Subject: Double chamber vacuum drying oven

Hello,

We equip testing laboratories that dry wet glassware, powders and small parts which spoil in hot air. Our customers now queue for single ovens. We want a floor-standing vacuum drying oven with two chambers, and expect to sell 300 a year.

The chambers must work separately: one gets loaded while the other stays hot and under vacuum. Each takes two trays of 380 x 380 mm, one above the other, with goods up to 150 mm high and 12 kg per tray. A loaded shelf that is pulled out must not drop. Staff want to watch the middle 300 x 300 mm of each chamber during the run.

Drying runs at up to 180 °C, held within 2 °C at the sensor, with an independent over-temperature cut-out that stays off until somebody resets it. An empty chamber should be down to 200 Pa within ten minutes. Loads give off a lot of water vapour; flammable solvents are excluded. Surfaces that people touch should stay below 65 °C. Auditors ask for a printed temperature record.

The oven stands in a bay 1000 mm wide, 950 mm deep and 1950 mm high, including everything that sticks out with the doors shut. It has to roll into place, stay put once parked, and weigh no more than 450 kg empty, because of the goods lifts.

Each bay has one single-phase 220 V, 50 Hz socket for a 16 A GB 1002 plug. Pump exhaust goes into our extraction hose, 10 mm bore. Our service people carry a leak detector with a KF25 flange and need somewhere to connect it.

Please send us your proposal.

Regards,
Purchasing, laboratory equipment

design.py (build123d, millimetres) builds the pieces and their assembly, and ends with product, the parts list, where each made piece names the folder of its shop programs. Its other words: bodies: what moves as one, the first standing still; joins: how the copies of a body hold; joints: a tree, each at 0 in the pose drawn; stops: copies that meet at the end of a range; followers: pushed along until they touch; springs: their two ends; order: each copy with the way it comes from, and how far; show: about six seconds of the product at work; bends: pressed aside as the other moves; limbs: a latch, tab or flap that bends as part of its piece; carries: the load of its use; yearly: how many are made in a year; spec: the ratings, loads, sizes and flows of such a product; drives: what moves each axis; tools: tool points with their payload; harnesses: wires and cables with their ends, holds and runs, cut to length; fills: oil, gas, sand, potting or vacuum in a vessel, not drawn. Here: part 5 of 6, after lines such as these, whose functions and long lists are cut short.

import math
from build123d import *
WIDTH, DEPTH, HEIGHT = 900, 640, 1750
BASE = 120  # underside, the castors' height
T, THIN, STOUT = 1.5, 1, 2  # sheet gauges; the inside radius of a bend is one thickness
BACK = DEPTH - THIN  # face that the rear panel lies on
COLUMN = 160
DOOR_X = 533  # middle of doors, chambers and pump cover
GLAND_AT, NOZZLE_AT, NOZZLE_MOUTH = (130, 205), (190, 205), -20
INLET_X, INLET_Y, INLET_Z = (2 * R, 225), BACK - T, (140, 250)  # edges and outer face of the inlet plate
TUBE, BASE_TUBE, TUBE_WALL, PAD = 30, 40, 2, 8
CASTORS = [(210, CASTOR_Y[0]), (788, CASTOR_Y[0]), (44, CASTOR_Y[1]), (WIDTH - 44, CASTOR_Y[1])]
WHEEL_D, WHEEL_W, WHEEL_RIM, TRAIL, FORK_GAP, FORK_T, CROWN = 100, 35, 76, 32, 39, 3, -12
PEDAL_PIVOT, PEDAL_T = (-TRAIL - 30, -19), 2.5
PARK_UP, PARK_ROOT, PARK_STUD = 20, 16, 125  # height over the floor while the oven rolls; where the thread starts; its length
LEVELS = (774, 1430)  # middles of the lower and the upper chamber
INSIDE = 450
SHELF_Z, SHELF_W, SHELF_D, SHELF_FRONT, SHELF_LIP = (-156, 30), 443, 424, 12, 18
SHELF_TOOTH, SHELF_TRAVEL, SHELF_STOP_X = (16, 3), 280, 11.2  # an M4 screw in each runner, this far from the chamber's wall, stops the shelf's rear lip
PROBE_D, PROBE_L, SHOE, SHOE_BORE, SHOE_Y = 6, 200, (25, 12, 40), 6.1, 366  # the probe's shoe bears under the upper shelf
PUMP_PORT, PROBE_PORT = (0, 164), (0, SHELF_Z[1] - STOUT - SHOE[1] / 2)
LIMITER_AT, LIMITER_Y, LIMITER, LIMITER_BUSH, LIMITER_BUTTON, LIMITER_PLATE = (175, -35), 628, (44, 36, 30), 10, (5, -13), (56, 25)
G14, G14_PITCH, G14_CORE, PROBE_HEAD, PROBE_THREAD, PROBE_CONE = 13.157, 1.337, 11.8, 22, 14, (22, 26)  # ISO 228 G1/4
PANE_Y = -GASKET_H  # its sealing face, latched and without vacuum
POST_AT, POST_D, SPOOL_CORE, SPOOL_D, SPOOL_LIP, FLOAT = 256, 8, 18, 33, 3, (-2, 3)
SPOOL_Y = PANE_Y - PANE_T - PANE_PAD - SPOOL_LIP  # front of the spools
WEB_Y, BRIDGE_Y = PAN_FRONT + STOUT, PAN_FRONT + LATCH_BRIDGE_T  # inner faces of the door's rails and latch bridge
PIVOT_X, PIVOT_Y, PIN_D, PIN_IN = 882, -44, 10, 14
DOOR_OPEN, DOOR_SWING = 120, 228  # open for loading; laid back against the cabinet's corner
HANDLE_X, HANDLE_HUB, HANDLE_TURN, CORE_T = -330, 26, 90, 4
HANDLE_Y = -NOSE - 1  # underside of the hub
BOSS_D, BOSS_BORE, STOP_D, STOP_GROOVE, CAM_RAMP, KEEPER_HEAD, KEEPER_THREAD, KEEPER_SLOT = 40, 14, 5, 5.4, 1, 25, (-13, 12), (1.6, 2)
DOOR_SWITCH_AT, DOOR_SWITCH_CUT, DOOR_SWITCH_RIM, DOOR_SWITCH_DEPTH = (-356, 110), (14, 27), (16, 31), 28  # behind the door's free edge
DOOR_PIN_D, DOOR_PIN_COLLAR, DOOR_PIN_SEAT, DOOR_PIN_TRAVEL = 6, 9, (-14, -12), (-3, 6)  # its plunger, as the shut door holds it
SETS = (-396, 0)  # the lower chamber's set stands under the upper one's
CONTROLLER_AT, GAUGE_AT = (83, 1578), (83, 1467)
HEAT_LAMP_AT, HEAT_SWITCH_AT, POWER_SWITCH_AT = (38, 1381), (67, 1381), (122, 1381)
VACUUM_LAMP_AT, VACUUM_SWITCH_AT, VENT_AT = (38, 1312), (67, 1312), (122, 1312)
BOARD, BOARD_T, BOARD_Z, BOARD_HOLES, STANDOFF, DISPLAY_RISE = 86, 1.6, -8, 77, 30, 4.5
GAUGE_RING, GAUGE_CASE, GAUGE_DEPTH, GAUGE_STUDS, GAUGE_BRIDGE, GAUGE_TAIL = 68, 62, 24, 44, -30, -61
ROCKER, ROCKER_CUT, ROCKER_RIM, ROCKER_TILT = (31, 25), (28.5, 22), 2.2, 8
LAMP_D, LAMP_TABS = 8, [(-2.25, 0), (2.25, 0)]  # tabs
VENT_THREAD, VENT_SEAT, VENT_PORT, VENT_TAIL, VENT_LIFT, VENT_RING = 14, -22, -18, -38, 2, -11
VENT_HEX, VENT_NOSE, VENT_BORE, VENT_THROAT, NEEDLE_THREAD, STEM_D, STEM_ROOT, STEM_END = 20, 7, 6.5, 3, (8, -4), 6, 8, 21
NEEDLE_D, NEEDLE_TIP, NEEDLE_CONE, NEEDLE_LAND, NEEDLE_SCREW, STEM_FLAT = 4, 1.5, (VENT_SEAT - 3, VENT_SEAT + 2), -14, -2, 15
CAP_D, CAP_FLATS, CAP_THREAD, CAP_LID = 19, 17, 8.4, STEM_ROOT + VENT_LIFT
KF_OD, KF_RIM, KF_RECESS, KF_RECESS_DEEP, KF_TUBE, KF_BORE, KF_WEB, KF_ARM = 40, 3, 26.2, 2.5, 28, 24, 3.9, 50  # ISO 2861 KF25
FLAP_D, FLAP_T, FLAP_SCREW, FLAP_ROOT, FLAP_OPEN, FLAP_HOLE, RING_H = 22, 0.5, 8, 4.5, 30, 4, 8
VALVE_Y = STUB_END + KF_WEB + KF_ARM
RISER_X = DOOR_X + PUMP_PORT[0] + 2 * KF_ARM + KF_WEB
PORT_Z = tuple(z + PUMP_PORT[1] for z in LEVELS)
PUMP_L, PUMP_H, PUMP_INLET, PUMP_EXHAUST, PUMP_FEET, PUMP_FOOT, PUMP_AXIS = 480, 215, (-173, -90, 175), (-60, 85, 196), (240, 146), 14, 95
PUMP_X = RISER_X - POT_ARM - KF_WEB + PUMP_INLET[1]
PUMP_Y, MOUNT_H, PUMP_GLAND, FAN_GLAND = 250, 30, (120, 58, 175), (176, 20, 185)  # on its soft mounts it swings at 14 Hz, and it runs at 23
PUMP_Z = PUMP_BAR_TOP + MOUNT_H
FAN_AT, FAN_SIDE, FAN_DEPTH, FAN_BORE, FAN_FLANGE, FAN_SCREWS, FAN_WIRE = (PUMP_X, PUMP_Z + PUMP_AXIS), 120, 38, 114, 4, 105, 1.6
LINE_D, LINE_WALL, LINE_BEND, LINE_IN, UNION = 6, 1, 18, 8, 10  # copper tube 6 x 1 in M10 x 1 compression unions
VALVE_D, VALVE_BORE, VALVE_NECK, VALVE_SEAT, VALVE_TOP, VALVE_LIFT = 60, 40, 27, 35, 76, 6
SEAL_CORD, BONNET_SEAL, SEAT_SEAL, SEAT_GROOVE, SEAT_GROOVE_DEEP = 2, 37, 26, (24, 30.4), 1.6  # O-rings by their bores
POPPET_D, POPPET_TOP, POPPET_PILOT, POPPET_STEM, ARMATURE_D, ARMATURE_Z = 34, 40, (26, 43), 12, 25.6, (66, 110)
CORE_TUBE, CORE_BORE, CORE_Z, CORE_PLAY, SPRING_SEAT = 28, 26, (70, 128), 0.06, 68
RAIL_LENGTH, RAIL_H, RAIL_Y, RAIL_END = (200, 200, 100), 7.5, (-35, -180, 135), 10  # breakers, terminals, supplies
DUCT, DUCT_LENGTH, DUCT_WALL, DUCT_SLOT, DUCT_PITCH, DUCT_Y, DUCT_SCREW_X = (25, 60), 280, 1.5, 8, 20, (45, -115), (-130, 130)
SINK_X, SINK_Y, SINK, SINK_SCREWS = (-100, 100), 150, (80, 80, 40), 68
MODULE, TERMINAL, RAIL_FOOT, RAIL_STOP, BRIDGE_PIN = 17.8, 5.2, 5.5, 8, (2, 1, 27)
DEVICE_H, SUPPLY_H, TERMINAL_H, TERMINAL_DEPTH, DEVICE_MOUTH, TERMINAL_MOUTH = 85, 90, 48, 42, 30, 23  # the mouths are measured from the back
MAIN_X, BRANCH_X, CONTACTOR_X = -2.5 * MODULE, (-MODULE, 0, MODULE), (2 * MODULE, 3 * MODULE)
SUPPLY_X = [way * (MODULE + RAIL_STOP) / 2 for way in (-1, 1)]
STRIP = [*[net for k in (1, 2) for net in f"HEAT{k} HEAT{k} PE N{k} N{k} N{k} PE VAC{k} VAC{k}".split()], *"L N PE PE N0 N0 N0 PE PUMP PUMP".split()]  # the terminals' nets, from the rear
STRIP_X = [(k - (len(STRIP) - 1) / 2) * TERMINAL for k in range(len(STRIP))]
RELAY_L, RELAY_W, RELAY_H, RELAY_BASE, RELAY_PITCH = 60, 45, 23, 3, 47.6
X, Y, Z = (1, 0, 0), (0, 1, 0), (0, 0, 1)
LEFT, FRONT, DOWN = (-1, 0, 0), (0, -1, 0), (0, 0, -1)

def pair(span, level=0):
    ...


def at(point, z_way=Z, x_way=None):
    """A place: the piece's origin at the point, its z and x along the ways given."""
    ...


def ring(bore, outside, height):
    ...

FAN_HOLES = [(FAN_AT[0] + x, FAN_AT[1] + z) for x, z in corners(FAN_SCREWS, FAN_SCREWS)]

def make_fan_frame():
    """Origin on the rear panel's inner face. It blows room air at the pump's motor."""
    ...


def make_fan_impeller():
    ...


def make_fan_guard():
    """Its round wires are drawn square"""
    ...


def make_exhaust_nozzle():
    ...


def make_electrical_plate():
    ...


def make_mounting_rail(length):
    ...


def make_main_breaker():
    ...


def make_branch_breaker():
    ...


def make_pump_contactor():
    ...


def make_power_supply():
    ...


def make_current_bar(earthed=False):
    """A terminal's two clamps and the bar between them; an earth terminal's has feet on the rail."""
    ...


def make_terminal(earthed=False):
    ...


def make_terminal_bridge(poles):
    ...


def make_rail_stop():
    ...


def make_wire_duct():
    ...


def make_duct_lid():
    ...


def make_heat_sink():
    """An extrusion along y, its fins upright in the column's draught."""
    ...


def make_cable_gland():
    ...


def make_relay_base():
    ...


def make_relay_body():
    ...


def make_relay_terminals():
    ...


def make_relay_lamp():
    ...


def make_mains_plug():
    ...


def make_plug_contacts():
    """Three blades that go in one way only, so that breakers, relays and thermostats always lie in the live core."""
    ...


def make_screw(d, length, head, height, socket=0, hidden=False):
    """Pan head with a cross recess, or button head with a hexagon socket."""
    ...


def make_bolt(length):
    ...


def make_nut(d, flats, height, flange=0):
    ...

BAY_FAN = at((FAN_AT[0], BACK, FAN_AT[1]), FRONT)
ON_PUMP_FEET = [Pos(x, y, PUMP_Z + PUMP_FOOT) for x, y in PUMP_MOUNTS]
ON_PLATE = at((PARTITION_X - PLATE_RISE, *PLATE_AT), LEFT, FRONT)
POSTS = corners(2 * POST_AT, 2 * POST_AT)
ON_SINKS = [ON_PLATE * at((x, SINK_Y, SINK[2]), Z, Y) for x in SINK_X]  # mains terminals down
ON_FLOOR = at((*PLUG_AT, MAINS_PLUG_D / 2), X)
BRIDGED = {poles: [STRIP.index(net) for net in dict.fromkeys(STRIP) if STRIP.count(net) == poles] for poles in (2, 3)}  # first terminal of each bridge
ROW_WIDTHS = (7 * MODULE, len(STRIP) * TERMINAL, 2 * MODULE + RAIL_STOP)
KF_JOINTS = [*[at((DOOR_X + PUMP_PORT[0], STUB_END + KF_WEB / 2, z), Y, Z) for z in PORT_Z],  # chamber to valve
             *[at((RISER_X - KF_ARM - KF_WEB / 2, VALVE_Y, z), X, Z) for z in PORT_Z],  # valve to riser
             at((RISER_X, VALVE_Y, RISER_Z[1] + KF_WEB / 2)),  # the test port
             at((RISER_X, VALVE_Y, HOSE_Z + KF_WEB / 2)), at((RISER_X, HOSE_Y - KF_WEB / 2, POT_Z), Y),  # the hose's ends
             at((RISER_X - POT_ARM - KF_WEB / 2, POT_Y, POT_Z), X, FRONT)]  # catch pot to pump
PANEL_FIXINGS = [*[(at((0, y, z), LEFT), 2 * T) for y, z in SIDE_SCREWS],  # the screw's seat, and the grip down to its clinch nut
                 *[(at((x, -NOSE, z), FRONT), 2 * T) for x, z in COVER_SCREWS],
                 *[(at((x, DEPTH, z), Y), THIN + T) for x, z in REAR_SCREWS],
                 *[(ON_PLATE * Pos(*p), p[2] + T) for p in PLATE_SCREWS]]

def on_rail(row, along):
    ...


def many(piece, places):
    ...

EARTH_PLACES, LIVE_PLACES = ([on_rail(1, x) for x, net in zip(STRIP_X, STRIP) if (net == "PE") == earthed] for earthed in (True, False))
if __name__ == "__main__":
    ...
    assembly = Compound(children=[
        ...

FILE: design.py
        *many(ring(8.4, 16, 1.6), ON_PUMP_FEET),  # Pump washer
        *many(ring(8.1, 14.8, 2), [foot * Pos(0, 0, 1.6) for foot in ON_PUMP_FEET]),  # Pump lock washer
        *many(make_bolt(25), [foot * Pos(0, 0, 3.6) for foot in ON_PUMP_FEET]),  # Pump bolt
        BAY_FAN * make_fan_frame(),  # Fan frame-1
        BAY_FAN * make_fan_impeller(),  # Fan impeller-1
        BAY_FAN * at((0, 0, -THIN), DOWN) * make_fan_guard(),  # Fan guard-1
        *many(make_screw(4, 12, 8, 3.1), [at((x, DEPTH + FAN_WIRE, z), Y) for x, z in FAN_HOLES]),  # Fan screw
        *many(make_nut(4, 7, 3.2), [at((x, BACK - FAN_FLANGE, z), FRONT) for x, z in FAN_HOLES]),  # Fan nut
        at((NOZZLE_AT[0], INLET_Y, NOZZLE_AT[1]), Y) * make_exhaust_nozzle(),  # Exhaust nozzle-1
        at((NOZZLE_AT[0], INLET_Y - T, NOZZLE_AT[1]), FRONT) * make_nut(16, 24, 8),  # Nozzle nut-1
        # Electrical plate
        ON_PLATE * make_electrical_plate(),  # Electrical plate-1
        *many(make_mounting_rail(RAIL_LENGTH[0]), [ON_PLATE * Pos(0, y) for y in RAIL_Y[:2]]),  # Mounting rail
        ON_PLATE * Pos(0, RAIL_Y[2]) * make_mounting_rail(RAIL_LENGTH[2]),  # Short rail-1
        *many(make_wire_duct(), [ON_PLATE * Pos(0, y) for y in DUCT_Y]),  # Wire duct
        *many(make_duct_lid(), [ON_PLATE * Pos(0, y, DUCT[1]) for y in DUCT_Y]),  # Duct lid
        on_rail(0, MAIN_X) * make_main_breaker(),  # Main breaker-1
        *many(make_branch_breaker(), [on_rail(0, x) for x in BRANCH_X]),  # Branch breaker
        *many(make_pump_contactor(), [on_rail(0, x) for x in CONTACTOR_X]),  # Pump contactor
        *many(make_power_supply(), [on_rail(2, x) for x in SUPPLY_X]),  # Power supply
        *many(make_terminal(earthed=True), EARTH_PLACES),  # Earth terminal
        *many(make_current_bar(earthed=True), EARTH_PLACES),  # Earth terminal bar
        *many(make_terminal(), LIVE_PLACES),  # Terminal
        *many(make_current_bar(), LIVE_PLACES),  # Terminal bar
        *many(make_terminal_bridge(2), [on_rail(1, STRIP_X[k] + TERMINAL / 2) * Pos(0, 0, RAIL_FOOT + TERMINAL_DEPTH) for k in BRIDGED[2]]),  # Two-way bridge
        *many(make_terminal_bridge(3), [on_rail(1, STRIP_X[k] + TERMINAL) * Pos(0, 0, RAIL_FOOT + TERMINAL_DEPTH) for k in BRIDGED[3]]),  # Three-way bridge
        *many(make_rail_stop(), [*[on_rail(row, x) for row, width in enumerate(ROW_WIDTHS) for x, _ in pair(width + RAIL_STOP)], on_rail(2, 0)]),  # Rail stop
        *many(make_heat_sink(), [ON_PLATE * Pos(x, SINK_Y) for x in SINK_X]),  # Heat sink
        *many(make_relay_body(), ON_SINKS),  # Heater relay
        *many(make_relay_base(), ON_SINKS),  # Relay base
        *many(make_relay_terminals(), ON_SINKS),  # Relay terminals
        *many(make_relay_lamp(), ON_SINKS),  # Relay lamp
        *many(make_screw(4, 10, 8, 3.1, hidden=True), [sink * Pos(*p, RELAY_BASE) for sink in ON_SINKS for p in pair(RELAY_PITCH)]),  # Relay screw
        at((GLAND_AT[0], INLET_Y, GLAND_AT[1]), Y) * make_cable_gland(),  # Cable gland-1
        at((GLAND_AT[0], INLET_Y - T, GLAND_AT[1]), FRONT) * make_nut(20, 26, 6),  # Gland nut-1
        ON_FLOOR * make_mains_plug(),  # Mains plug-1
        ON_FLOOR * make_plug_contacts(),  # Plug contacts-1
    ])


# ================================================================ Product
CREAM, BLUE = "#e6e4da paint", "#5599d8 paint"
SHEET_STEEL, MILD_STEEL, STAINLESS, GALVANISED = "steel DC01", "mild steel S235", "stainless steel 304", "galvanised steel DX51D"
HARD_STAINLESS = "stainless steel 17-4PH"  # bar in condition H1150
SIDES = ("lower", "upper")


def made(material, finish, *names, **more):
    return {name: {"folder": name.lower().replace(" ", "_"), "material": material, "finish": finish, **more} for name in names}


def unit(what, material, finish, grams, *threads):
    return {"bought": what, "material": material, "finish": finish, "grams": grams, **({"threads": list(threads)} if threads else {})}


def male(d, pitch, start, end, place=(0, 0)):
    return {"male": True, "d": d, "pitch": pitch, "from": [*place, start], "to": [*place, end]}


def female(d, pitch, start, end, place=(0, 0)):
    return {**male(d, pitch, start, end, place), "male": False}


def copies(name, first, last=None):
    return [f"{name}-{n}" for n in range(first, (last or first) + 1)]


def share(k, name, count):
    """Chamber k's copies of a piece of which each chamber has so many."""
    return copies(name, k * count + 1, (k + 1) * count)


def joined(how, first, *others):
    return [[first, other, how] for other in others]


def put(what, way=None, travel=30, **more):
    step = {"put": [what] if isinstance(what, str) else list(what), **more}
    return {**step, "from": list(way), "travel": travel} if way else step


def group(name, *steps):
    return {"group": name, "steps": list(steps)}


def point(k, x, y, z):
    """A point of chamber k in the product's coordinates."""
    return [DOOR_X + x, y, LEVELS[k] + z]


def spot(k, place, y=0):
    return [place[0], y, place[1] + SETS[k]]


# On an uneven floor, loaded and with its doors open, the oven puts up to 270 kg on one castor, unless its parking feet are down.
BRAKE_CASTOR = "swivel castor with brake, 100 x 35 PU on aluminium, plate 80 x 60 x 4, 120 high, 300 kg"
PLAIN_CASTOR = "swivel castor, 100 x 35 PU on aluminium, plate 80 x 60 x 4, 120 high, 300 kg"
VANE_PUMP = "two-stage rotary vane pump 10 m3/h with anti-suckback valve, gas ballast, oil mist filter and drain cock, KF25 at the side, motor 220 V 370 W 1400 rpm with thermal cut-out"
DIAL_GAUGE = "panel vacuum gauge 63 with front ring and clamp studs, -1 to 0 bar, G1/4 at the back"
LIT_SWITCH = "lit rocker switch 31 x 25, cut-out 28.5 x 22, 2-pole, 16 A, 230 V"
DARK_SWITCH = "rectangular rocker switch 31 x 25, cut-out 28.5 x 22, 2-pole, 16 A"
KF_CLAMP = "KF25 clamping ring of two hinged halves, swing bolt and wing nut"
THERMOSTAT = "capillary safety thermostat with manual reset, settable 50 to 280 C, opens when hot or when the capillary breaks, 16 A, bulb 6 x 75, bush M10 x 0.75, tabs 6.3"
CATCH_POT = "inlet condensate separator KF25, ports at a right angle, clear bowl 0.4 l with drain plug"
AXIAL_FAN = "axial fan 120 x 120 x 38, EC motor 220 V 6 W, 2600 rpm, 160 m3/h, insulated case, tabs 2.8"
ELEMENT = "sheathed heating element 220 V 235 W, 8 dia, U 40 x 450, cold ends 110, flange, tabs 6.3"
PLUNGER_SWITCH = "snap-in plunger door switch, cut-out 14 x 27, closed when pressed 3 of its 9 mm, gold contacts, 0.1 A at 12 V DC, 105 C, tabs 6.3"
LCD = "segment LCD glass 4 digits, 40 pins at 2.54, 69.9 x 38.1"
RAIL_TERMINAL, EARTH_TERMINAL = "push-in through terminal for the rail, 2.5 mm2, 24 A", "push-in earth terminal for the rail, 2.5 mm2"
MAINS_PLUG = "earthed, polarised mains plug GB 1002, 16 A, moulded on the cord"
RELAY = "solid state relay 25 A, 24 to 380 V AC, control 3 to 32 V DC"

pieces = {
    **made(SHEET_STEEL, CREAM, "Floor", "Partition", "Front panel", "Column", "Plinth", "Right side", "Rear post", "Roof", "Inlet plate", "Side ledge", "Cover ledge",
           "Side panel", "Panel stiffener", "Pump cover", "Rear panel", "Door pan", "Glazing frame", "Vent stay", "Gauge stay"),
    **made("structural steel S355", CREAM, "Door rail", "Latch bridge"),
    **made(MILD_STEEL, CREAM, "Castor pad", "Front beam", "Rear beam", "Side beam", "Pump bar", "Upright", "Cross rail", "Bearer", "Hinge pad", "Hinge block", "Latch boss"),
    **made(MILD_STEEL, CREAM, "Keeper pad", threads=[female(8, 1.25, 0, PAD)]),
    **made(MILD_STEEL, CREAM, "Parking pad", threads=[female(16, 2, 0, PAD)]),
    **made(SHEET_STEEL, BLUE, "Door skin"),
    **made(GALVANISED, "zinc steel", "Tie bar", "Riser guide", "Thermostat bracket", "Controller cover", "Gauge bracket", "Electrical plate"),
    **made(STAINLESS, "stainless", "Chamber wrap", "Chamber side", "Chamber plate", "Chamber rim", "Side rib", "Cross rib", "Back rib", "Runner", "Chamber foot", "Lifting boss", "Earth post", "Pump stub", "Heater clip", "Heater pad", "Bulb pocket",
           "Pane post", "Post washer", "Handle core", "Bottom hinge", "Middle hinge", "Top hinge", "Bottom pin", "Middle pin", "Top pin", "Riser tube", "Riser flange", "Riser branch", "Bellows collar"),
    **made(HARD_STAINLESS, "stainless", "Spindle"),
    **made(STAINLESS, "stainless", "Port flange", folder="riser_flange"),
    **made(STAINLESS, "stainless", "Riser bellows", flexible=True),
    **made(STAINLESS, "stainless", "Line stub", threads=[male(UNION, 1, 0, 10)]),
    **made(STAINLESS, "stainless", "Probe stub", threads=[female(G14, G14_PITCH, 0, PROBE_THREAD)]),
    **made(HARD_STAINLESS, "stainless", "Keeper", threads=[male(8, 1.25, *KEEPER_THREAD)]),
    **made(STAINLESS, "stainless", "Valve body", "Valve arm", "Core tube", "Seal retainer", "Check seat", "Valve spring", "Pane spring"),
    **made("rubber FKM", "black rubber", "Check flap"),
    **made("aluminium 6061-T6", "aluminium", "Probe shoe"),
    **made("stainless steel 430", "stainless", "Valve plunger", "Valve bonnet", "Valve pole"),
    **made("bronze CuAl10", "bronze", "Cam"),
    **made("aluminium 5052-H32", "aluminium", "Shelf"),
    **made("aluminium 5052-H32", "#deded8 paint", "Name plate"),
    **made("aluminium 6063-T6", "aluminium", "Heat sink"),
    **made("ceramic fibre board", "white", "Back insulation", "Side insulation", "Top insulation", "Bottom insulation", "Hatch plug"),
    **made("PTFE", "white plastic", "Foot pad"),
    **made("PEEK", "#c8b896 plastic", "Pane spool"),
    **made("silicone", "dark grey rubber", "Door gasket", "Glazing tape", "Pane pad"),
    **made("silicone", "#cfeef0 plastic", "Keypad"),
    **made("foam", "black rubber", "Cover cushion"),
    **made("bakelite", "black plastic", "Handle"),
    **made("ABS V0", "#24566a plastic", "Controller bezel"),
    **made("acrylic", "#2e2850 plastic", "Display lens"),
    **made("FR4", "green", "Controller board"),
    **made("brass C360", "brass", "Vent body", threads=[male(VENT_THREAD, 1, 0, VENT_NOSE), female(8, 1, NEEDLE_THREAD[1], VENT_NOSE), male(UNION, 1, VENT_TAIL, VENT_TAIL + 9)]),
    **made("brass C360", "brass", "Vent cap", threads=[female(VENT_THREAD, 1, 0, CAP_THREAD)]),
    **made("stainless steel 303", "stainless", "Vent needle", threads=[male(8, 1, NEEDLE_SCREW, STEM_ROOT)]),
    **made("acetal (POM)", "black plastic", "Vent knob"),
    **made("copper", "copper", "Lower vent line", "Upper vent line", "Lower gauge line", "Upper gauge line"),
    **{name: {"bought": size} for name, size in {
        "Clinch nut": "CLINCH M4", "Partition stud": "STUD M5x12", "Panel screw": "ISO7045 M4x8", "Castor bolt": "ISO4017 M8x16",
        "Foot washer": "ISO7089 M10", "Pump washer": "ISO7089 M8", "Skin screw": "TAPPING 3.5x9.5", "Post screw": "ISO7380 M5x10",
        "Cam washer": "ISO7089 M8", "Cam nut": "ISO7040 M8", "Keeper nut": "ISO4035 M8", "Hinge screw": "ISO7380 M6x14",
        "Bezel insert": "INSERT M3x4", "Controller screw": "ISO7045 M3x6", "Gauge nut": "ISO4032 M4", "Knob screw": "ISO4026 M3x8",
        "Pump bolt": "ISO4017 M8x25", "Nozzle nut": "ISO4035 M16x1.5", "Relay screw": "ISO7045 M4x10",
        "Bonnet screw": "ISO4762 M4x12", "Coil nut": "ISO7040 M8", "Clip screw": "ISO7045 M4x8", "Stay nut": "CLINCH M4", "Guide nut": "CLINCH M4", "Guide screw": "ISO7045 M4x8",
        "Bracket nut": "CLINCH M4", "Thermostat screw": "ISO7045 M4x8", "Fan screw": "ISO7045 M4x12", "Fan nut": "ISO4032 M4", "Parking nut": "ISO4035 M16"}.items()},
    "Parking foot": unit("levelling foot M16 x 125, sole 50 with rubber, 5 kN", "zinc steel", "zinc steel", 330, male(16, 2, PARK_ROOT, PARK_ROOT + PARK_STUD)),
    "Frame stud": unit("weld stud M5 x 12, ISO 13918 PT, steel 4.8, copper plated", MILD_STEEL, "copper plated steel", 1.7, male(5, 0.8, 2, 12)),
    "Earth tab": unit("earth tab 6.3 for stud welding, steel, copper plated", MILD_STEEL, "copper plated steel", 1.2),
    **{name: {"bought": size, "material": STAINLESS, "finish": "stainless"} for name, size in {"Heater screw": "ISO7045 M4x8", "Earth screw": "ISO7045 M4x8", "Earth washer": "DIN137 M4",
        "Flap screw": "ISO7045 M3x6", "Shoe screw": "ISO4026 M3x8", "Retainer screw": "ISO7380 M6x10", "Shelf screw": "ISO4762 M4x12", "Shelf nut": "ISO4035 M4"}.items()},
    "Cabinet nut": unit("serrated flange nut M5, class 8, zinc plated, DIN 6923", "steel, class 8", "zinc steel", 2.1, female(5, 0.8, 0, 5)),
    "Foot bolt": unit("shoulder screw 10 x 10, M8, ISO 7379, 12.9", "alloy steel 12.9", "blackened steel", 20.4, male(8, 1.25, -2.8, -13)),
    "Foot wave washer": unit("multi-turn wave spring 10.5 x 21, free height 4, 60 N/mm", "spring steel", "bright steel", 2),
    "Pump lock washer": unit("spring lock washer M8, DIN 127 B, 8.1 x 14.8 x 2", "spring steel", "zinc steel", 1.6),
    **{f"{kind} {part}": unit(what, *rest) for kind, what in (("Brake castor", BRAKE_CASTOR), ("Castor", PLAIN_CASTOR))
       for part, *rest in (("plate", "zinc steel", "black paint", 220), ("fork", "zinc steel", "black paint", 370), ("wheel", "aluminium", "aluminium", 240), ("tyre", "rubber PU", "#5c5c60 plastic", 125))},
    "Brake castor pedal": unit(BRAKE_CASTOR, "zinc steel", "black paint", 62),
    "Probe": unit("temperature probe Pt100, bendable sheath 6 x 200, G1/4, cable, 400 C", "stainless steel", "stainless", 68, male(G14, G14_PITCH, 0, -12)),
    "Probe seal": unit("copper sealing ring G1/4, 13.3 x 18 x 1.5", "copper", "copper", 1.5),
    "Heater": unit(ELEMENT, "stainless steel", "stainless", 237),
    "Heater beads": unit(ELEMENT, "steatite ceramic", "white ceramic", 1.3),
    "Heater tabs": unit(ELEMENT, "nickel-plated steel", "nickel", 0.8),
    "Limit thermostat": unit(THERMOSTAT, "steatite ceramic and steel", "white ceramic", 75, male(LIMITER_BUSH, 0.75, 0, 7)),
    "Thermostat bulb": unit(THERMOSTAT, "stainless steel", "stainless", 12),
    "Thermostat nut": unit("panel nut M10 x 0.75, 14 across flats", "brass", "nickel", 2.3, female(LIMITER_BUSH, 0.75, 0, 3)),
    "Thermostat tabs": unit(THERMOSTAT, "nickel-plated steel", "nickel", 0.8),
    "Insulation band": {**unit("stainless strapping 12 x 0.5 with a crimped seal and four edge protectors", STAINLESS, "stainless", 170), "flexible": True},
    "Port packing": unit("ceramic fibre cord 7 mm, 660 long", "ceramic fibre yarn", "white", 13),
        "Side packing": unit("bio-soluble ceramic fibre blanket, strip 50 x 30, 458 long", "ceramic fibre blanket", "white", 88),
        "Cross packing": unit("bio-soluble ceramic fibre blanket, strip 50 x 25, 518 long", "ceramic fibre blanket", "white", 83),
    "Foil casing": {**unit("self-adhesive aluminium foil on glass cloth, 0.2 thick, 1.8 m2 off the roll", "aluminium", "aluminium", 480), "flexible": True},
    "Hinge bush": unit("flanged sintered bush 10 x 16 x 16, flange 22 x 3", "sintered bronze SINT-A50, oil-soaked", "bronze", 16.5),
    "Spindle bush": unit("flanged plain bush 12 x 14 x 9, flange 20, plastic", "filled pa6 with solid lubricant", "dark grey plastic", 0.8),
    "Stop pin": unit("slotted spring pin ISO 8752 5 x 20, heavy duty, 17.54 kN", "spring steel", "oiled spring steel", 1.8),
    "Wave washer": unit("wave spring 13 x 20 x 0.3, three waves, free height 1.2, 110 N at 0.5", "spring steel", "steel", 0.4),  # drawn as the room it fills
    "Guard pane": unit("toughened glass 380 x 372 x 4, one face with a hard heat-reflecting coating of emissivity 0.15, edges ground", "glass", "clear", 1410),  # the coated face looks to the chamber
    "Sealing pane": unit("toughened glass 520 x 520 x 19, corners scalloped R20, edges ground", "glass", "clear", 12800),
    "Display": unit(LCD, "glass", "grey glass", 17),
    "Display pins": unit(LCD, "tinned bronze", "tin", 1.4),
    "Board standoff": unit("male-female hexagon standoff M3 x 30 + 6, 5.5 across flats, brass", "brass", "brass", 6.7, male(3, 0.5, -0.75, -6), female(3, 0.5, STANDOFF, STANDOFF - 6)),
    "Gauge case": unit(DIAL_GAUGE, "stainless steel and brass", "chrome", 115, male(G14, G14_PITCH, -GAUGE_DEPTH - 8, -GAUGE_DEPTH - 19),
                       *[male(4, 0.7, -GAUGE_DEPTH, -GAUGE_DEPTH - 15, p) for p in pair(GAUGE_STUDS)]),
    "Gauge dial": unit(DIAL_GAUGE, "aluminium", "white paint", 4),
    "Gauge pointer": unit(DIAL_GAUGE, "aluminium", "black paint", 0.4),
    "Gauge glass": unit(DIAL_GAUGE, "pc", "clear", 4.6),
    "Gauge connector": unit("gauge connector G1/4 inside with sealing washer, compression union 6 mm", "brass", "brass", 30, female(G14, G14_PITCH, 18, 28), male(UNION, 1, 0, 10)),
    "Union nut": unit("compression nut M10 x 1 with olive, for 6 mm tube", "brass", "brass", 8, female(UNION, 1, -8, 0)),
    "Power switch": unit(LIT_SWITCH, "pa66", "black plastic", 9),
    "Power rocker": unit(LIT_SWITCH, "pc", "#168a5c plastic", 3.8),
    "Door switch": unit(PLUNGER_SWITCH, "pa66", "#e6e4da plastic", 13),
    "Door plunger": unit(PLUNGER_SWITCH, "pa66", "#e6e4da plastic", 0.9),
    **{f"{job} switch": unit(DARK_SWITCH, "pa66", "black plastic", 9) for job in ("Heat", "Vacuum")},
    **{f"{job} rocker": unit(DARK_SWITCH, "pa66", "#38383a plastic", 3.5) for job in ("Heat", "Vacuum")},
    "Heat lamp": unit("panel indicator lamp 8 mm, neon, 230 V AC 0.2 W, amber, tabs 2.8", "pc", "#b9822a plastic", 4, male(LAMP_D, 0.75, 0, -14)),
    "Vacuum lamp": unit("panel indicator lamp 8 mm, neon, 230 V AC 0.2 W, red, tabs 2.8", "pc", "#8e1820 plastic", 4, male(LAMP_D, 0.75, 0, -14)),
    "Lamp nut": unit("panel nut M8 x 0.75, 11 across flats", "brass", "nickel", 0.9, female(LAMP_D, 0.75, 0, 2)),
    "Needle seal": {"bought": "ORING 4x1.5", "material": "rubber FKM"},
    "Vent filter": unit("sintered bronze filter plug M5", "sintered bronze", "bronze", 3, male(5, 0.8, 0, -4)),
    "Printer": unit("snap-in panel thermal printer 62 x 47, serial, 12 V 8 W", "ABS", "white plastic", 140),
    "Valve coil": unit("solenoid coil 220 V 15 W, bore 28.4, in a steel yoke, with rectifier and economiser (pulls in with 2 A, 7700 ampere turns, for 0.1 s)", "copper winding in epoxy, steel", "black plastic", 1050),
    "Seat seal": {"bought": f"ORING {SEAT_SEAL}x{SEAL_CORD}", "material": "rubber FKM"},
    "Bonnet seal": {"bought": f"ORING {BONNET_SEAL}x{SEAL_CORD}", "material": "rubber FKM"},
    "Line clip": unit("one-sided pipe clip DIN 72571 for 6 mm tube", "zinc steel", "zinc steel", 2),
    "Test blank": unit("KF blank flange KF25, stainless", STAINLESS, "stainless", 42),
    "Pump hose": {**unit("vacuum bellows hose KF25, made to length, 930 long", "stainless steel 316", "stainless", 380), "flexible": True},
    "Guide band": {**unit("guide strip of carbon-filled PTFE, 4 x 1, 76 long", "PTFE", "dark grey plastic", 0.6), "flexible": True},
    "Catch pot": unit(CATCH_POT, "aluminium", "aluminium", 260),
    "Pot bowl": unit(CATCH_POT, "borosilicate glass", "clear", 240),
    "Fan frame": unit(AXIAL_FAN, "PBT-GF30 V0", "black plastic", 210),
    "Fan impeller": unit(AXIAL_FAN, "PBT-GF30 V0", "black plastic", 70),
    "Fan guard": unit("wire finger guard for a 120 mm fan", "zinc steel", "chrome", 40),
    "Centring ring": unit("KF25 carrier ring for an O-ring 28 x 5, stainless", STAINLESS, "stainless", 7.6),
    "Centring seal": {"bought": "ORING 28x5", "material": "rubber FKM"},
    "Clamp half": unit(KF_CLAMP, "aluminium", "aluminium", 26),
    "Clamp bolt": unit(KF_CLAMP, "zinc steel", "zinc steel", 7, male(5, 0.8, -14, -34)),
    "Wing nut": unit(KF_CLAMP, "zinc steel", "zinc steel", 7, female(5, 0.8, 0, 8)),
    "Pump mount": unit("rubber buffer mount 30 x 30 M8, stud 20 mm and tapped hole, chloroprene 40 Shore A, 50 N/mm", "rubber between steel plates", "black rubber", 53, male(8, 1.25, 0, -20), female(8, 1.25, MOUNT_H, MOUNT_H - 8)),
    "Pump body": unit(VANE_PUMP, "aluminium and cast iron", "grey paint", 15000),
    "Pump motor": unit(VANE_PUMP, "aluminium and steel", "dark grey paint", 9000),
    "Pump rotor": unit(VANE_PUMP, "steel", "steel", 450),
    "Exhaust nozzle": unit("bulkhead push-in connector M16 x 1.5 for 10 mm tube, hose tail outside, brass", "brass", "brass", 42, male(16, 1.5, 0, -12)),
    "Mounting rail": unit("top hat rail 35 x 7.5, EN 60715, 200 long", "zinc steel", "zinc steel", 70),
    "Short rail": unit("top hat rail 35 x 7.5, EN 60715, 100 long", "zinc steel", "zinc steel", 35),
    "Wire duct": unit("slotted wiring duct 25 x 60, 280 long", "PVC", "grey plastic", 64),
    "Duct lid": unit("snap-on lid for wiring duct 25 wide, 280 long", "PVC", "grey plastic", 20),
    "Two-way bridge": unit("plug-in bridge for 2 rail terminals, pitch 5.2, 24 A", "copper in PA", "red plastic", 0.8),
    "Three-way bridge": unit("plug-in bridge for 3 rail terminals, pitch 5.2, 24 A", "copper in PA", "red plastic", 1.2),
    "Mains plug": unit(MAINS_PLUG, "pvc", "black plastic", 45),
    "Plug contacts": unit(MAINS_PLUG, "brass, nickel plated", "nickel", 7),
    "Main breaker": unit("circuit breaker 2-pole C16 400 V", "PA6-GF30 V0", "light grey plastic", 135),
    "Branch breaker": unit("circuit breaker 1-pole C6 230 V", "PA6-GF30 V0", "light grey plastic", 67),
    "Pump contactor": unit("modular time contactor 1-pole 16 A (motors to 750 W), 230 V AC, off-delay set to 15 min", "PA6-GF30 V0", "light grey plastic", 90),
    "Power supply": unit("rail power supply 12 V 1.25 A 15 W", "PC V0", "dark grey plastic", 78),
    "Terminal": unit(RAIL_TERMINAL, "PA6-GF30 V0", "light grey plastic", 4.3),
    "Terminal bar": unit(RAIL_TERMINAL, "copper, tinned", "tin", 4),
    "Earth terminal": unit(EARTH_TERMINAL, "PA6-GF30 V0", "#8fb52a plastic", 4.3),
    "Earth terminal bar": unit(EARTH_TERMINAL, "copper, tinned", "tin", 6),
    "Rail stop": unit("snap-on end stop for 35 mm rail", "PA6", "grey plastic", 6),
    "Heater relay": unit(RELAY, "white plastic, potted", "white plastic", 75),
    "Relay base": unit(RELAY, "aluminium", "aluminium", 20.5),
    "Relay terminals": unit(RELAY, "brass, nickel plated", "nickel", 7.6),
    "Relay lamp": unit(RELAY, "clear red plastic", "red plastic", 0.01),
    "Cable gland": unit("cable gland M20 x 1.5, cable 7 to 13 mm, nylon, IP68", "pa6", "light grey", 13, male(20, 1.5, 0, -9)),
    "Grommet": unit("rubber grommet for a 14 mm hole, 14 x 10, 1 mm panel", "rubber", "black rubber", 1),
    "Gland nut": unit("gland locknut M20 x 1.5, nylon", "pa6", "light grey", 2, female(20, 1.5, 0, 6)),
}

bodies, joints, stops, springs, drives, followers, limbs = {"cabinet": []}, [], [], [], [], [], []

# Frame: MIG fillets. Shell: spot and plug welds in the laps, stitches at the edges.
joins = [
    *joined("weld", "Floor-1", *copies("Castor pad", 1, 4), *copies("Parking pad", 1, 2), "Partition-1", "Column-1", "Plinth-1", "Right side-1", "Rear post-1", "Inlet plate-1", "Side ledge-1"),
    *joined("weld", "Front beam-1", *copies("Castor pad", 1, 2), *copies("Parking pad", 1, 2), *copies("Side beam", 1, 2)),
    *joined("weld", "Rear beam-1", *copies("Castor pad", 3, 4), *copies("Side beam", 1, 2)),
    *[join for s in (0, 1) for join in joined("weld", f"Side beam-{s + 1}", *copies("Pump bar", 1, 2), *share(s, "Upright", 2))],
    *[join for k in (0, 1) for s, rail in enumerate(share(k, "Cross rail", 2)) for join in joined("weld", rail, *copies("Upright", 1, 4)[s::2], *share(k, "Bearer", 2))],
    *joined("weld", "Upright-1", *copies("Keeper pad", 1, 2)),
    *joined("weld", "Upright-3", *copies("Hinge pad", 2, 3)),
    *joined("weld", "Upright-2", "Partition-1", *copies("Frame stud", 1, 8)[::2]),
    *joined("weld", "Upright-4", *copies("Frame stud", 1, 8)[1::2]),
    *joined("press", "Partition-1", *copies("Partition stud", 1, 5)),
    *joined("weld", "Front panel-1", *copies("Keeper pad", 1, 2), "Hinge pad-2", "Partition-1", "Column-1", "Plinth-1", "Right side-1"),
    *joined("weld", "Plinth-1", "Hinge pad-1", *copies("Cover ledge", 1, 2), "Column-1", "Right side-1"),
    *joined("weld", "Roof-1", *copies("Upright", 1, 4), "Column-1", "Front panel-1", "Right side-1", "Rear post-1", "Side ledge-2"),
    *joined("weld", "Rear post-1", "Inlet plate-1", *copies("Side ledge", 1, 2)),
    *joined("weld", "Column-1", *copies("Side ledge", 1, 2)),
    *joined("weld", "Side panel-1", *copies("Panel stiffener", 1, 2)), *joined("weld", "Right side-1", *copies("Panel stiffener", 3, 4)),
    *[join for n in (1, 2) for join in joined("weld", f"Riser tube-{n}", f"Riser flange-{n}", f"Riser branch-{n}", f"Bellows collar-{n}")],  # TIG, right through, purged
    *joined("braze", "Riser bellows-1", *copies("Bellows collar", 1, 2)),  # nickel foil, in a vacuum furnace
    *joined("press", "Riser guide-1", *copies("Guide nut", 1, 2)),
    ["Name plate-1", "Column-1", "glue"], ["Printer-1", "Column-1", "snap"], *[[grommet, "Partition-1", "snap"] for grommet in copies("Grommet", 1, 3)],
    *[[tab, sheet, "weld"] for tab, sheet in zip(copies("Earth tab", 1, 6), ("Rear post-1", "Rear post-1", "Side panel-1", "Rear panel-1", "Cover ledge-1", "Pump cover-1"))],  # stud welds
]
CLINCHED = {"Side ledge-1": (1, 2, X), "Side ledge-2": (3, 4, X), "Cover ledge-1": (5, 6, Y), "Cover ledge-2": (7, 8, Y),
            "Rear post-1": (9, 13, FRONT), "Right side-1": (14, 18, FRONT), "Floor-1": (19, 20, FRONT), "Electrical plate-1": (21, len(PANEL_FIXINGS), X)}
joins += [join for sheet, (first, last, _) in CLINCHED.items() for join in joined("press", sheet, *copies("Clinch nut", first, last))]
TERMINALS = [f"Earth terminal-{STRIP[:k + 1].count('PE')}" if net == "PE" else f"Terminal-{k + 1 - STRIP[:k].count('PE')}" for k, net in enumerate(STRIP)]
ON_RAILS = {"Mounting rail-1": ["Rail stop-1", "Main breaker-1", *copies("Branch breaker", 1, 3), *copies("Pump contactor", 1, 2), "Rail stop-2"],
            "Mounting rail-2": ["Rail stop-3", *TERMINALS, "Rail stop-4"],
            "Short rail-1": ["Rail stop-5", "Power supply-1", "Rail stop-7", "Power supply-2", "Rail stop-6"]}
BRIDGES = {f"{name} bridge-{n}": TERMINALS[k:k + poles] for poles, name in ((2, "Two-way"), (3, "Three-way")) for n, k in enumerate(BRIDGED[poles], 1)}
joins += [[device, rail, "snap"] for rail, devices in ON_RAILS.items() for device in devices if device not in TERMINALS]
joins += [[bridge, terminal, "press"] for bridge, row in BRIDGES.items() for terminal in row]  # sprung pins plug into the current bars
joins += [[f"Duct lid-{n}", f"Wire duct-{n}", "snap"] for n in (1, 2)]
LINES = ["Lower vent line-1", "Upper vent line-1", "Lower gauge line-1", "Upper gauge line-1"]
joins += [[nut, line, "crimp"] for n, line in enumerate(LINES) for nut in share(n, "Union nut", 2)]  # the nut turns free; its olive bites the tube
STAYS = [*copies("Vent stay", 1, 2), *copies("Gauge stay", 1, 2)]
joins += [join for n, stay in enumerate(STAYS, 1) for join in ([stay, "Partition-1", "weld"], [stay, f"Stay nut-{n}", "press"])]
joins += [[f"{where} pin-1", f"{where} hinge-1", "press"] for where in ("Bottom", "Middle", "Top")]


def with_clinch_nuts(sheet):
    first, last, way = CLINCHED[sheet]
    return [put(sheet), put(copies("Clinch nut", first, last), way, 10)]


def castor_parts(n):
    kind, number = ("Brake castor", n + 1) if n < 2 else ("Castor", n - 1)
    return [f"{kind} {part}-{number}" for part in ("plate", "fork", "wheel", "tyre", "pedal")[:5 if n < 2 else 4]]


for n, (x, y) in enumerate(CASTORS):
    _, fork, wheel, tyre, *pedal = castor_parts(n)
    bodies.update({f"fork {n + 1}": [fork], f"wheel {n + 1}": [wheel, tyre]})
    joints += [{"name": f"swivel {n + 1}", "type": "hinge", "on": "cabinet", "moves": f"fork {n + 1}", "at": [x, y, BASE], "axis": Z},
               {"name": f"wheel {n + 1}", "type": "hinge", "on": f"fork {n + 1}", "moves": f"wheel {n + 1}", "at": [x, y - TRAIL, WHEEL_D / 2], "axis": X}]
    if pedal:
        bodies[f"pedal {n + 1}"] = pedal
        joints.append({"name": f"brake {n + 1}", "type": "hinge", "on": f"fork {n + 1}", "moves": f"pedal {n + 1}", "at": [x, y + PEDAL_PIVOT[0], BASE + PEDAL_PIVOT[1]],
                       "axis": X, "range": [0, 15], "holds_by": [pedal[0], fork]})

bodies["pump rotor"] = ["Pump rotor-1"]
joints.append({"name": "pump", "type": "hinge", "on": "cabinet", "moves": "pump rotor", "at": [PUMP_X, PUMP_Y, PUMP_Z + PUMP_AXIS], "axis": Y})
drives.append({"joint": "pump", "by": ["Pump motor-1", "Pump rotor-1"], "rated": 2.5, "peak": 4.5, "speed": 8400, "brake": False})
bodies["fan impeller"] = ["Fan impeller-1"]
joints.append({"name": "fan", "type": "hinge", "on": "cabinet", "moves": "fan impeller", "at": [FAN_AT[0], BACK - FAN_DEPTH / 2, FAN_AT[1]], "axis": Y})
drives.append({"joint": "fan", "by": ["Fan frame-1", "Fan impeller-1"], "rated": 0.012, "peak": 0.02, "speed": 15600, "brake": False})

FROM_SIDE = [[0, 70, 0], [-COLUMN, 0, 0]]  # through the side panel's opening to the back of the column's face
chamber_steps, column_steps, door_steps = [], [], []

for k, side in enumerate(SIDES):
    def one(name, n=k + 1):
        return f"{name}-{n}"

    def all_of(name, count, k=k):
        return share(k, name, count)

    wrap, rim, plates, pan, skin = one("Chamber wrap"), one("Chamber rim"), all_of("Chamber plate", 2), one("Door pan"), one("Door skin")
    walls, side_ribs, cross_ribs, feet, runners = all_of("Chamber side", 2), all_of("Side rib", 4), all_of("Cross rib", 4), all_of("Chamber foot", 4), all_of("Runner", 4)
    stubs = [one("Pump stub"), *all_of("Line stub", 2), one("Probe stub"), one("Earth post")]
    clips, wall_pads = all_of("Heater clip", 12), all_of("Heater pad", 4)
    packing = [*all_of("Side packing", 2), *all_of("Cross packing", 2)]
    wool = [*all_of("Side insulation", 2), one("Top insulation"), one("Bottom insulation")]
    rails, posts, spools, blocks, hinge_bushes = all_of("Door rail", 2), all_of("Pane post", 4), all_of("Pane spool", 4), all_of("Hinge block", 2), all_of("Hinge bush", 2)
    tapes, spindle_bushes, skin_screws = all_of("Glazing tape", 2), all_of("Spindle bush", 2), all_of("Skin screw", 6)
    pane_pads, post_washers, guide_bands = all_of("Pane pad", 8), all_of("Post washer", 4), all_of("Guide band", 2)
    door, handle, pane = f"{side} door", f"{side} handle", f"{side} pane"

    # The chamber's seams are TIG-welded from inside; ribs and runners are stitched.
    joins += [
        *joined("weld", wrap, *plates, *all_of("Back rib", 2), *stubs, *wall_pads),
        *[join for n, wall in enumerate(walls) for join in joined("weld", wall, wrap, *plates, rim, *side_ribs[2 * n:2 * n + 2], *runners[n::2], *clips[6 * n:6 * n + 6])],
        *joined("weld", plates[0], rim, *cross_ribs[:2]), *joined("weld", plates[1], rim, *cross_ribs[2:]),
        *[[a, b, "weld"] for n in (0, 1) for a in side_ribs[n::2] for b in cross_ribs[n::2]],
        *[[foot, cross_ribs[n // 2], "weld"] for n, foot in enumerate(feet)],
        *[[boss, rib, "weld"] for boss, rib in zip(all_of("Lifting boss", 2), cross_ribs[2:])], [one("Port flange"), one("Pump stub"), "weld"],
        [one("Bulb pocket"), walls[1], "weld"], *joined("press", one("Thermostat bracket"), *all_of("Bracket nut", 2)), *[[pad, foot, "press"] for pad, foot in zip(all_of("Foot pad", 4), feet)],
        *[[strip, wall, "glue"] for strip, wall in zip(packing, walls + plates)],  # with water glass
        *joined("glue", one("Foil casing"), *wool, one("Back insulation"), *all_of("Hatch plug", 4)),
        *[[band, one("Foil casing"), "tie"] for band in all_of("Insulation band", 2)],
        *[[plug, one("Back insulation"), "rests"] for plug in all_of("Hatch plug", 4)], [one("Port packing"), one("Pump stub"), "tie"],
        *joined("weld", pan, *rails, *blocks, one("Latch bridge")), [one("Latch boss"), one("Latch bridge"), "weld"],
        *[[post, rails[n // 2], "weld"] for n, post in enumerate(posts)],
        *[[bush, lug, "press"] for bush, lug in zip(hinge_bushes, blocks)],
        *joined("press", one("Latch boss"), one("Stop pin"), *spindle_bushes),
        *joined("weld", one("Glazing frame"), *rails),
        [tapes[0], skin, "glue"], *joined("glue", one("Guard pane"), *tapes),  # the tapes are self-adhesive
        *[[pad, seat, "glue"] for pad, seat in zip(pane_pads[4:], post_washers)],  # and so are the pads
        [one("Spindle"), one("Handle core"), "weld"], *joined("overmould", one("Handle"), one("Spindle"), one("Handle core")),
        [one("Door gasket"), rim, "snap"],
        [one("Valve arm"), one("Valve body"), "braze"],  # nickel filler, in a vacuum furnace
        *joined("weld", one("Core tube"), one("Valve bonnet"), one("Valve pole")),  # orbital TIG with 309L, right round each end of the tube
        *joined("press", one("Controller bezel"), *all_of("Bezel insert", 4)),  # the knurled inserts are pressed in hot
        [one("Display lens"), one("Controller bezel"), "glue"], [one("Cover cushion"), "Column-1", "glue"],
        [one("Display pins"), one("Controller board"), "solder"], [one("Display pins"), one("Display"), "glue"],  # the clips are sealed to the glass with epoxy
        *[[one(f"{job} switch"), "Column-1", "snap"] for job in ("Power", "Heat", "Vacuum")], [one("Door switch"), "Front panel-1", "snap"],
    ]

    bodies.update({
        door: [pan, skin, *skin_screws, *rails, *blocks, *hinge_bushes, *tapes, one("Guard pane"), one("Glazing frame"),
               *posts, *all_of("Pane spring", 4), *post_washers, *pane_pads[4:], *all_of("Post screw", 4), one("Latch bridge"), one("Latch boss"), one("Stop pin"), *spindle_bushes],
        handle: [one(name) for name in ("Spindle", "Handle core", "Handle", "Wave washer", "Cam", "Cam washer", "Cam nut")],
        pane: [one("Sealing pane"), *spools, *pane_pads[:4]],
        f"{side} needle": [one(name) for name in ("Vent needle", "Needle seal", "Vent knob", "Knob screw")],
        f"{side} plunger": [one("Valve plunger"), one("Seat seal"), one("Seal retainer"), one("Retainer screw"), *guide_bands],
        f"{side} pointer": [one("Gauge pointer")],
        f"{side} door switch": [one("Door plunger")],
    })
    opened = {handle: HANDLE_TURN, door: DOOR_OPEN}
    joints += [
        {"name": door, "type": "hinge", "on": "cabinet", "moves": door, "at": [PIVOT_X, PIVOT_Y, LEVELS[k]], "axis": Z, "range": [0, DOOR_SWING], "after": {handle: HANDLE_TURN}, "holds_by": "hand"},
        {"name": handle, "type": "hinge", "on": door, "moves": handle, "at": point(k, HANDLE_X, HANDLE_Y, 0), "axis": FRONT, "range": [0, HANDLE_TURN], "holds_by": [one("Wave washer"), spindle_bushes[1]]},
        {"name": pane, "type": "slide", "on": door, "moves": pane, "at": point(k, 0, PANE_Y, 0), "axis": Y, "range": FLOAT, "after": opened},
        {"name": f"{side} vent", "type": "screw", "on": "cabinet", "moves": f"{side} needle", "at": spot(k, VENT_AT), "axis": FRONT, "pitch": 1, "range": [0, 360 * VENT_LIFT],
         "holds_by": [one("Needle seal"), one("Vent body")]},
        {"name": f"{side} valve", "type": "slide", "on": "cabinet", "moves": f"{side} plunger", "at": point(k, PUMP_PORT[0], VALVE_Y, PUMP_PORT[1]), "axis": LEFT, "range": [0, VALVE_LIFT]},
        {"name": f"{side} gauge", "type": "hinge", "on": "cabinet", "moves": f"{side} pointer", "at": spot(k, GAUGE_AT), "axis": FRONT, "range": [0, 270], "holds_by": "load"},  # its Bourdon tube moves it
        {"name": f"{side} door switch", "type": "slide", "on": "cabinet", "moves": f"{side} door switch", "at": point(k, DOOR_SWITCH_AT[0], 0, DOOR_SWITCH_AT[1]), "axis": FRONT, "range": DOOR_PIN_TRAVEL},
    ]
    drives.append({"joint": f"{side} valve", "by": [one("Valve coil"), one("Valve plunger")], "rated": 210, "peak": 270, "speed": 120, "brake": False})  # magnetic pull through the core tube at the full gap, hot and cold
    followers.append({"joint": f"{side} door switch", "between": [one("Door plunger"), pan], "toward": 1})
    limbs.append({"name": f"{side} flap", "of": one("Check flap"), "box": [[-FLAP_D, -FLAP_D, -1], [FLAP_ROOT, FLAP_D, 1]],
                  "at": [RISER_X - KF_ARM + (RING_H - KF_WEB) / 2 + FLAP_T, VALVE_Y, PORT_Z[k] + FLAP_ROOT], "axis": FRONT, "range": [0, FLAP_OPEN]})
    stops += [{"joint": door, "at": DOOR_SWING, "between": [skin, "Right side-1"]},
              *[{"joint": f"{side} door switch", "at": end, "between": [one("Door plunger"), one("Door switch")]} for end in DOOR_PIN_TRAVEL],
              *[{"joint": handle, "at": end, "between": [one("Cam"), one("Stop pin")]} for end in (0, HANDLE_TURN)],
              {"joint": pane, "at": FLOAT[0], "between": [spools[0], posts[0]]},
              {"joint": pane, "at": FLOAT[1], "between": [one("Sealing pane"), pane_pads[4]]},
              {"joint": f"{side} vent", "at": 0, "between": [one("Vent needle"), one("Vent body")]},
              {"joint": f"{side} vent", "at": 360 * VENT_LIFT, "between": [one("Vent needle"), one("Vent cap")]},
              {"joint": f"{side} valve", "at": 0, "between": [one("Valve plunger"), one("Valve body")]},
              {"joint": f"{side} valve", "at": VALVE_LIFT, "between": [one("Valve plunger"), one("Valve pole")]}]
    seats = [point(k, PUMP_PORT[0] + KF_ARM - z, VALVE_Y, PUMP_PORT[1]) for z in (POPPET_TOP, SPRING_SEAT)]
    springs.append({"copy": one("Valve spring"), "from": [f"{side} plunger", seats[0]], "to": ["cabinet", seats[1]]})
    springs += [{"copy": spring, "from": [door, point(k, x, WEB_Y, z)], "to": [pane, point(k, x, SPOOL_Y, z)]} for spring, (x, z) in zip(all_of("Pane spring", 4), POSTS)]
    for n, (shelf, z) in enumerate(zip(all_of("Shelf", 2), SHELF_Z)):
        name = f"{side} shelf {n + 1}"
        bodies[name] = [shelf]
        joints.append({"name": name, "type": "slide", "on": "cabinet", "moves": name, "at": point(k, 0, SHELF_FRONT, z), "axis": FRONT, "range": [0, SHELF_TRAVEL],
                       "after": opened, "holds_by": [shelf, runners[2 * n]]})
        stops += [{"joint": name, "at": 0, "between": [shelf, runners[2 * n]]},
                  {"joint": name, "at": SHELF_TRAVEL, "between": [shelf, all_of("Shelf screw", 4)[2 * n]]}]
    for job, place, axis in (("Power", POWER_SWITCH_AT, LEFT), ("Heat", HEAT_SWITCH_AT, Z), ("Vacuum", VACUUM_SWITCH_AT, Z)):
        name = f"{side} {job.lower()} switch"
        bodies[name] = [one(f"{job} rocker")]
        joints.append({"name": name, "type": "hinge", "on": "cabinet", "moves": name, "at": spot(k, place, -ROCKER_RIM / 2), "axis": axis, "range": [0, 2 * ROCKER_TILT],
                       "holds_by": [one(f"{job} rocker"), one(f"{job} switch")]})

    chamber_steps.append([
        group(f"{side} chamber", put(wrap), put(stubs, Y), put(one("Port flange"), Y), put(walls, FRONT), put(runners, FRONT, INSIDE),
              put(plates[0], DOWN), put(plates[1], Z), put(rim, FRONT),
              put(side_ribs[:2], LEFT), put(side_ribs[2:], X), put(cross_ribs[:2], DOWN), put(cross_ribs[2:], Z), put(all_of("Back rib", 2), Y, 120), put(feet, DOWN), put(all_of("Lifting boss", 2), Z),
              put(wall_pads, Y, 120), put(clips[:6], LEFT), put(clips[6:], X), put(one("Bulb pocket"), X), *[put([f"{part}-{4 * k + n}" for part in ("Heater", "Heater beads", "Heater tabs")], Y, 550) for n in (1, 2, 3, 4)],
              put(all_of("Heater screw", 4), Y, 120),
              *[put(strip, way) for strip, way in zip(packing, (LEFT, X, DOWN, Z))],
              put(one("Back insulation"), Y, 120), put(all_of("Hatch plug", 4), Y, 120), put(one("Port packing"), in_place="wound"),
              put(wool[0], LEFT), put(wool[1], X), put(wool[2], Z), put(wool[3], DOWN, 80), put(one("Foil casing"), in_place="wound"), put(all_of("Insulation band", 2), in_place="tied"),
              put(one("Probe seal"), Y), put(one("Probe"), Y, PROBE_L + 20), put(one("Probe shoe"), FRONT, INSIDE), put(one("Shoe screw"), path=[[20, 0, 0], [0, -INSIDE, 0]]),
              put(all_of("Foot pad", 4), DOWN)),
        put(f"@{side} chamber", Y, DEPTH + 20),
        *[put(all_of(f"Foot {part}", 4), path=[[0, 0, -50], [0, DEPTH, 0]]) for part in ("washer", "wave washer", "bolt")],
        put(one("Door gasket"), FRONT, 80),
    ])
    column_steps += [
        group(f"{side} board", put(one("Controller board")), put([one("Display"), one("Display pins")], FRONT)),
        group(f"{side} controller", put(one("Controller bezel")), put(all_of("Bezel insert", 4), Y), put(one("Display lens"), FRONT), put(one("Keypad"), Y),
              put(f"@{side} board", Y), put(all_of("Board standoff", 4), Y)),
        put(one("Cover cushion"), path=FROM_SIDE), put(f"@{side} controller", FRONT, 110), put(one("Controller cover"), path=FROM_SIDE), put(all_of("Controller screw", 4), path=FROM_SIDE),
        put([one(f"Gauge {part}") for part in ("case", "dial", "pointer", "glass")], FRONT, 110),
        put(one("Gauge bracket"), path=FROM_SIDE), put(all_of("Gauge nut", 2), path=FROM_SIDE), put(one("Gauge connector"), path=FROM_SIDE),
        put([one("Heat lamp"), one("Vacuum lamp")], FRONT, 100), put(all_of("Lamp nut", 2), path=FROM_SIDE),
        group(f"{side} needle", put(one("Vent needle")), put(one("Needle seal"), Y)),
        group(f"{side} vent valve", put(one("Vent body")), put(f"@{side} needle", FRONT, 40), put(one("Vent filter"), DOWN)),
        put(f"@{side} vent valve", path=FROM_SIDE), put(one("Vent cap"), FRONT, 80), put(one("Vent knob"), FRONT, 80), put(one("Knob screw"), path=[[0, 0, -15], [0, -80, 0]]),
        *[put([one(f"{job} switch"), one(f"{job} rocker")], FRONT, 100) for job in ("Power", "Heat", "Vacuum")],
    ]
    door_steps.append([
        put([one("Door switch"), one("Door plunger")], FRONT, 100), put(all_of("Shelf", 2), FRONT, 520),  # the switch is plugged before it is snapped in
        put(all_of("Shelf screw", 4), path=[[0, 0, 14], [0, -INSIDE, 0]]), put(all_of("Shelf nut", 4), path=[[0, 0, -11], [0, -INSIDE, 0]]),
        group(f"{side} keeper", put(one("Keeper")), put(one("Keeper nut"), Y)), put(f"@{side} keeper", FRONT, 80),
        group(f"{side} skin", put(skin), put(tapes[0], Y), put(one("Guard pane"), Y), put(tapes[1], Y)),
        group(f"{side} grip", put(one("Spindle")), put(one("Handle core"), FRONT), put(one("Handle"), FRONT, 60)),
        *[group(washer.lower(), put(washer), put(pad, FRONT)) for washer, pad in zip(post_washers, pane_pads[4:])],
        group(f"{side} bridge", put(one("Latch bridge")), put(one("Latch boss"), Y, 60)),
        group(f"{side} leaf", put(pan), put(blocks, FRONT), put(f"@{side} bridge", FRONT, 60), put(rails, FRONT), put(one("Glazing frame"), FRONT), put(posts, Y, 60),
              put(one("Stop pin"), Y, 40), put(spindle_bushes[0], FRONT), put(spindle_bushes[1], Y, 40),
              put(f"@{side} skin", FRONT, 40), put(skin_screws[:3], DOWN), put(skin_screws[3:], Z), put(hinge_bushes[0], DOWN), put(hinge_bushes[1], Z),
              put(f"@{side} grip", FRONT, 70), *[put(one(name), Y) for name in ("Wave washer", "Cam", "Cam washer", "Cam nut")],
              put(all_of("Pane spring", 4), Y, 60), put(spools, Y, 60), put(pane_pads[:4], Y, 60), put(one("Sealing pane"), Y, 40),
              *[put(f"@{washer.lower()}", Y) for washer in post_washers], put(all_of("Post screw", 4), Y)),
        put(f"@{side} leaf", path=[[0, 0, PIN_IN + 1], [0, -120, 0]]),
    ])


def centring(n):
    return f"@centring ring {n}"


def centring_steps(n):
    """The rings between the valves and the riser carry the check flaps."""
    way = [round(v) for v in Plane(KF_JOINTS[n - 1]).z_dir]
    carrier, *flap = [f"{name}-{n - 2 * (n > 2)}" for name in (("Check seat", "Check flap", "Flap screw") if n in (3, 4) else ("Centring ring",))]
    return group(f"centring ring {n}", put(carrier), *[put(part, way) for part in (f"Centring seal-{n}", *flap)])


def clamped(n):
    """The halves close over the flanges, then the bolt swings in."""
    joint, parts = Plane(KF_JOINTS[n - 1]), [*share(n - 1, "Clamp half", 2), [f"Clamp bolt-{n}", f"Wing nut-{n}"]]
    moves = [[30 * round(v) for v in way] for way in (joint.y_dir, -joint.y_dir, joint.x_dir)]
    return [put(part, path=[move, [0, 0, 90 - move[2]], [0, 130, 0]] if n <= 2 else [move]) for part, move in zip(parts, moves)]  # at the chambers, over the valve


def valve_steps(n):
    """The body is brazed and the core welded bare; then the valve is built on the bench."""
    return [group(f"valve body {n}", put(f"Valve body-{n}"), put(f"Valve arm-{n}", FRONT)),
            group(f"core {n}", put(f"Valve bonnet-{n}"), put(f"Core tube-{n}", LEFT), put(f"Valve pole-{n}", LEFT)),
            group(f"bonnet {n}", put(f"@core {n}"), put(f"Bonnet seal-{n}", X)),
            group(f"poppet {n}", put(f"Valve plunger-{n}"), *[put(f"{part}-{n}", X) for part in ("Seat seal", "Seal retainer", "Retainer screw")], put(share(n - 1, "Guide band", 2), in_place="wound")),
            group(f"valve {n}", put(f"@valve body {n}"), put(f"@poppet {n}", LEFT, 60), put(f"Valve spring-{n}", LEFT, 80), put(f"@bonnet {n}", LEFT, 60),
                  put(share(n - 1, "Bonnet screw", 4), LEFT, 90), put(f"Valve coil-{n}", LEFT, 80), put(f"Coil nut-{n}", LEFT))]


def hinge_steps(where, n, way):
    return [group(f"{where} hinge", put(f"{where} hinge-1"), put(f"{where} pin-1", Z, 60)),
            put(f"@{where} hinge", path=[[0, 0, 20], [0, -140, 0]]), put(share(n, "Hinge screw", 3), path=[[20 * v for v in way], [0, -140, 0]])]


order = [
    # Castor bolts, foot bolts, pump mounts, and the screws of hinges, pane posts and knobs go in with threadlocker
    # Frame and shell are welded, then coated with their threads masked
    *with_clinch_nuts("Floor-1"),
    put([*copies("Castor pad", 1, 4), *copies("Parking pad", 1, 2)], Z, 60), put(["Front beam-1", "Rear beam-1"], Z, 60), put(copies("Side beam", 1, 2), Z, 60), put(copies("Pump bar", 1, 2), Z, 60),
    put(copies("Upright", 1, 4), Z), put(["Cross rail-1", "Cross rail-3"], FRONT, 120), put(["Cross rail-2", "Cross rail-4"], Y, 160),
    *[put(bearer, path=[[0, 0, 2 * TUBE], [0, DEPTH, 0]]) for bearer in copies("Bearer", 1, 4)],
    put([*copies("Keeper pad", 1, 2), "Hinge pad-2"], FRONT, 80), put("Hinge pad-3", Z), put(copies("Frame stud", 1, 8), Y, 120),
    group("partition", put("Partition-1"), put(copies("Partition stud", 1, 5), X, 60), put(STAYS, LEFT), put(copies("Stay nut", 1, 4), DOWN, 10)), put("@partition", Z, HEIGHT),
    put("Front panel-1", FRONT, 100),
    *[group(ledge.lower(), *with_clinch_nuts(ledge)) for ledge in (*copies("Cover ledge", 1, 2), *copies("Side ledge", 1, 2))],
    group("plinth", put("Plinth-1"), put("Hinge pad-1", Y, 80), put("@cover ledge-1", Y, 100), put("@cover ledge-2", Y, 100), put("Earth tab-5", Y, 100)), put("@plinth", FRONT, 100),
    put("Column-1", FRONT, 110),
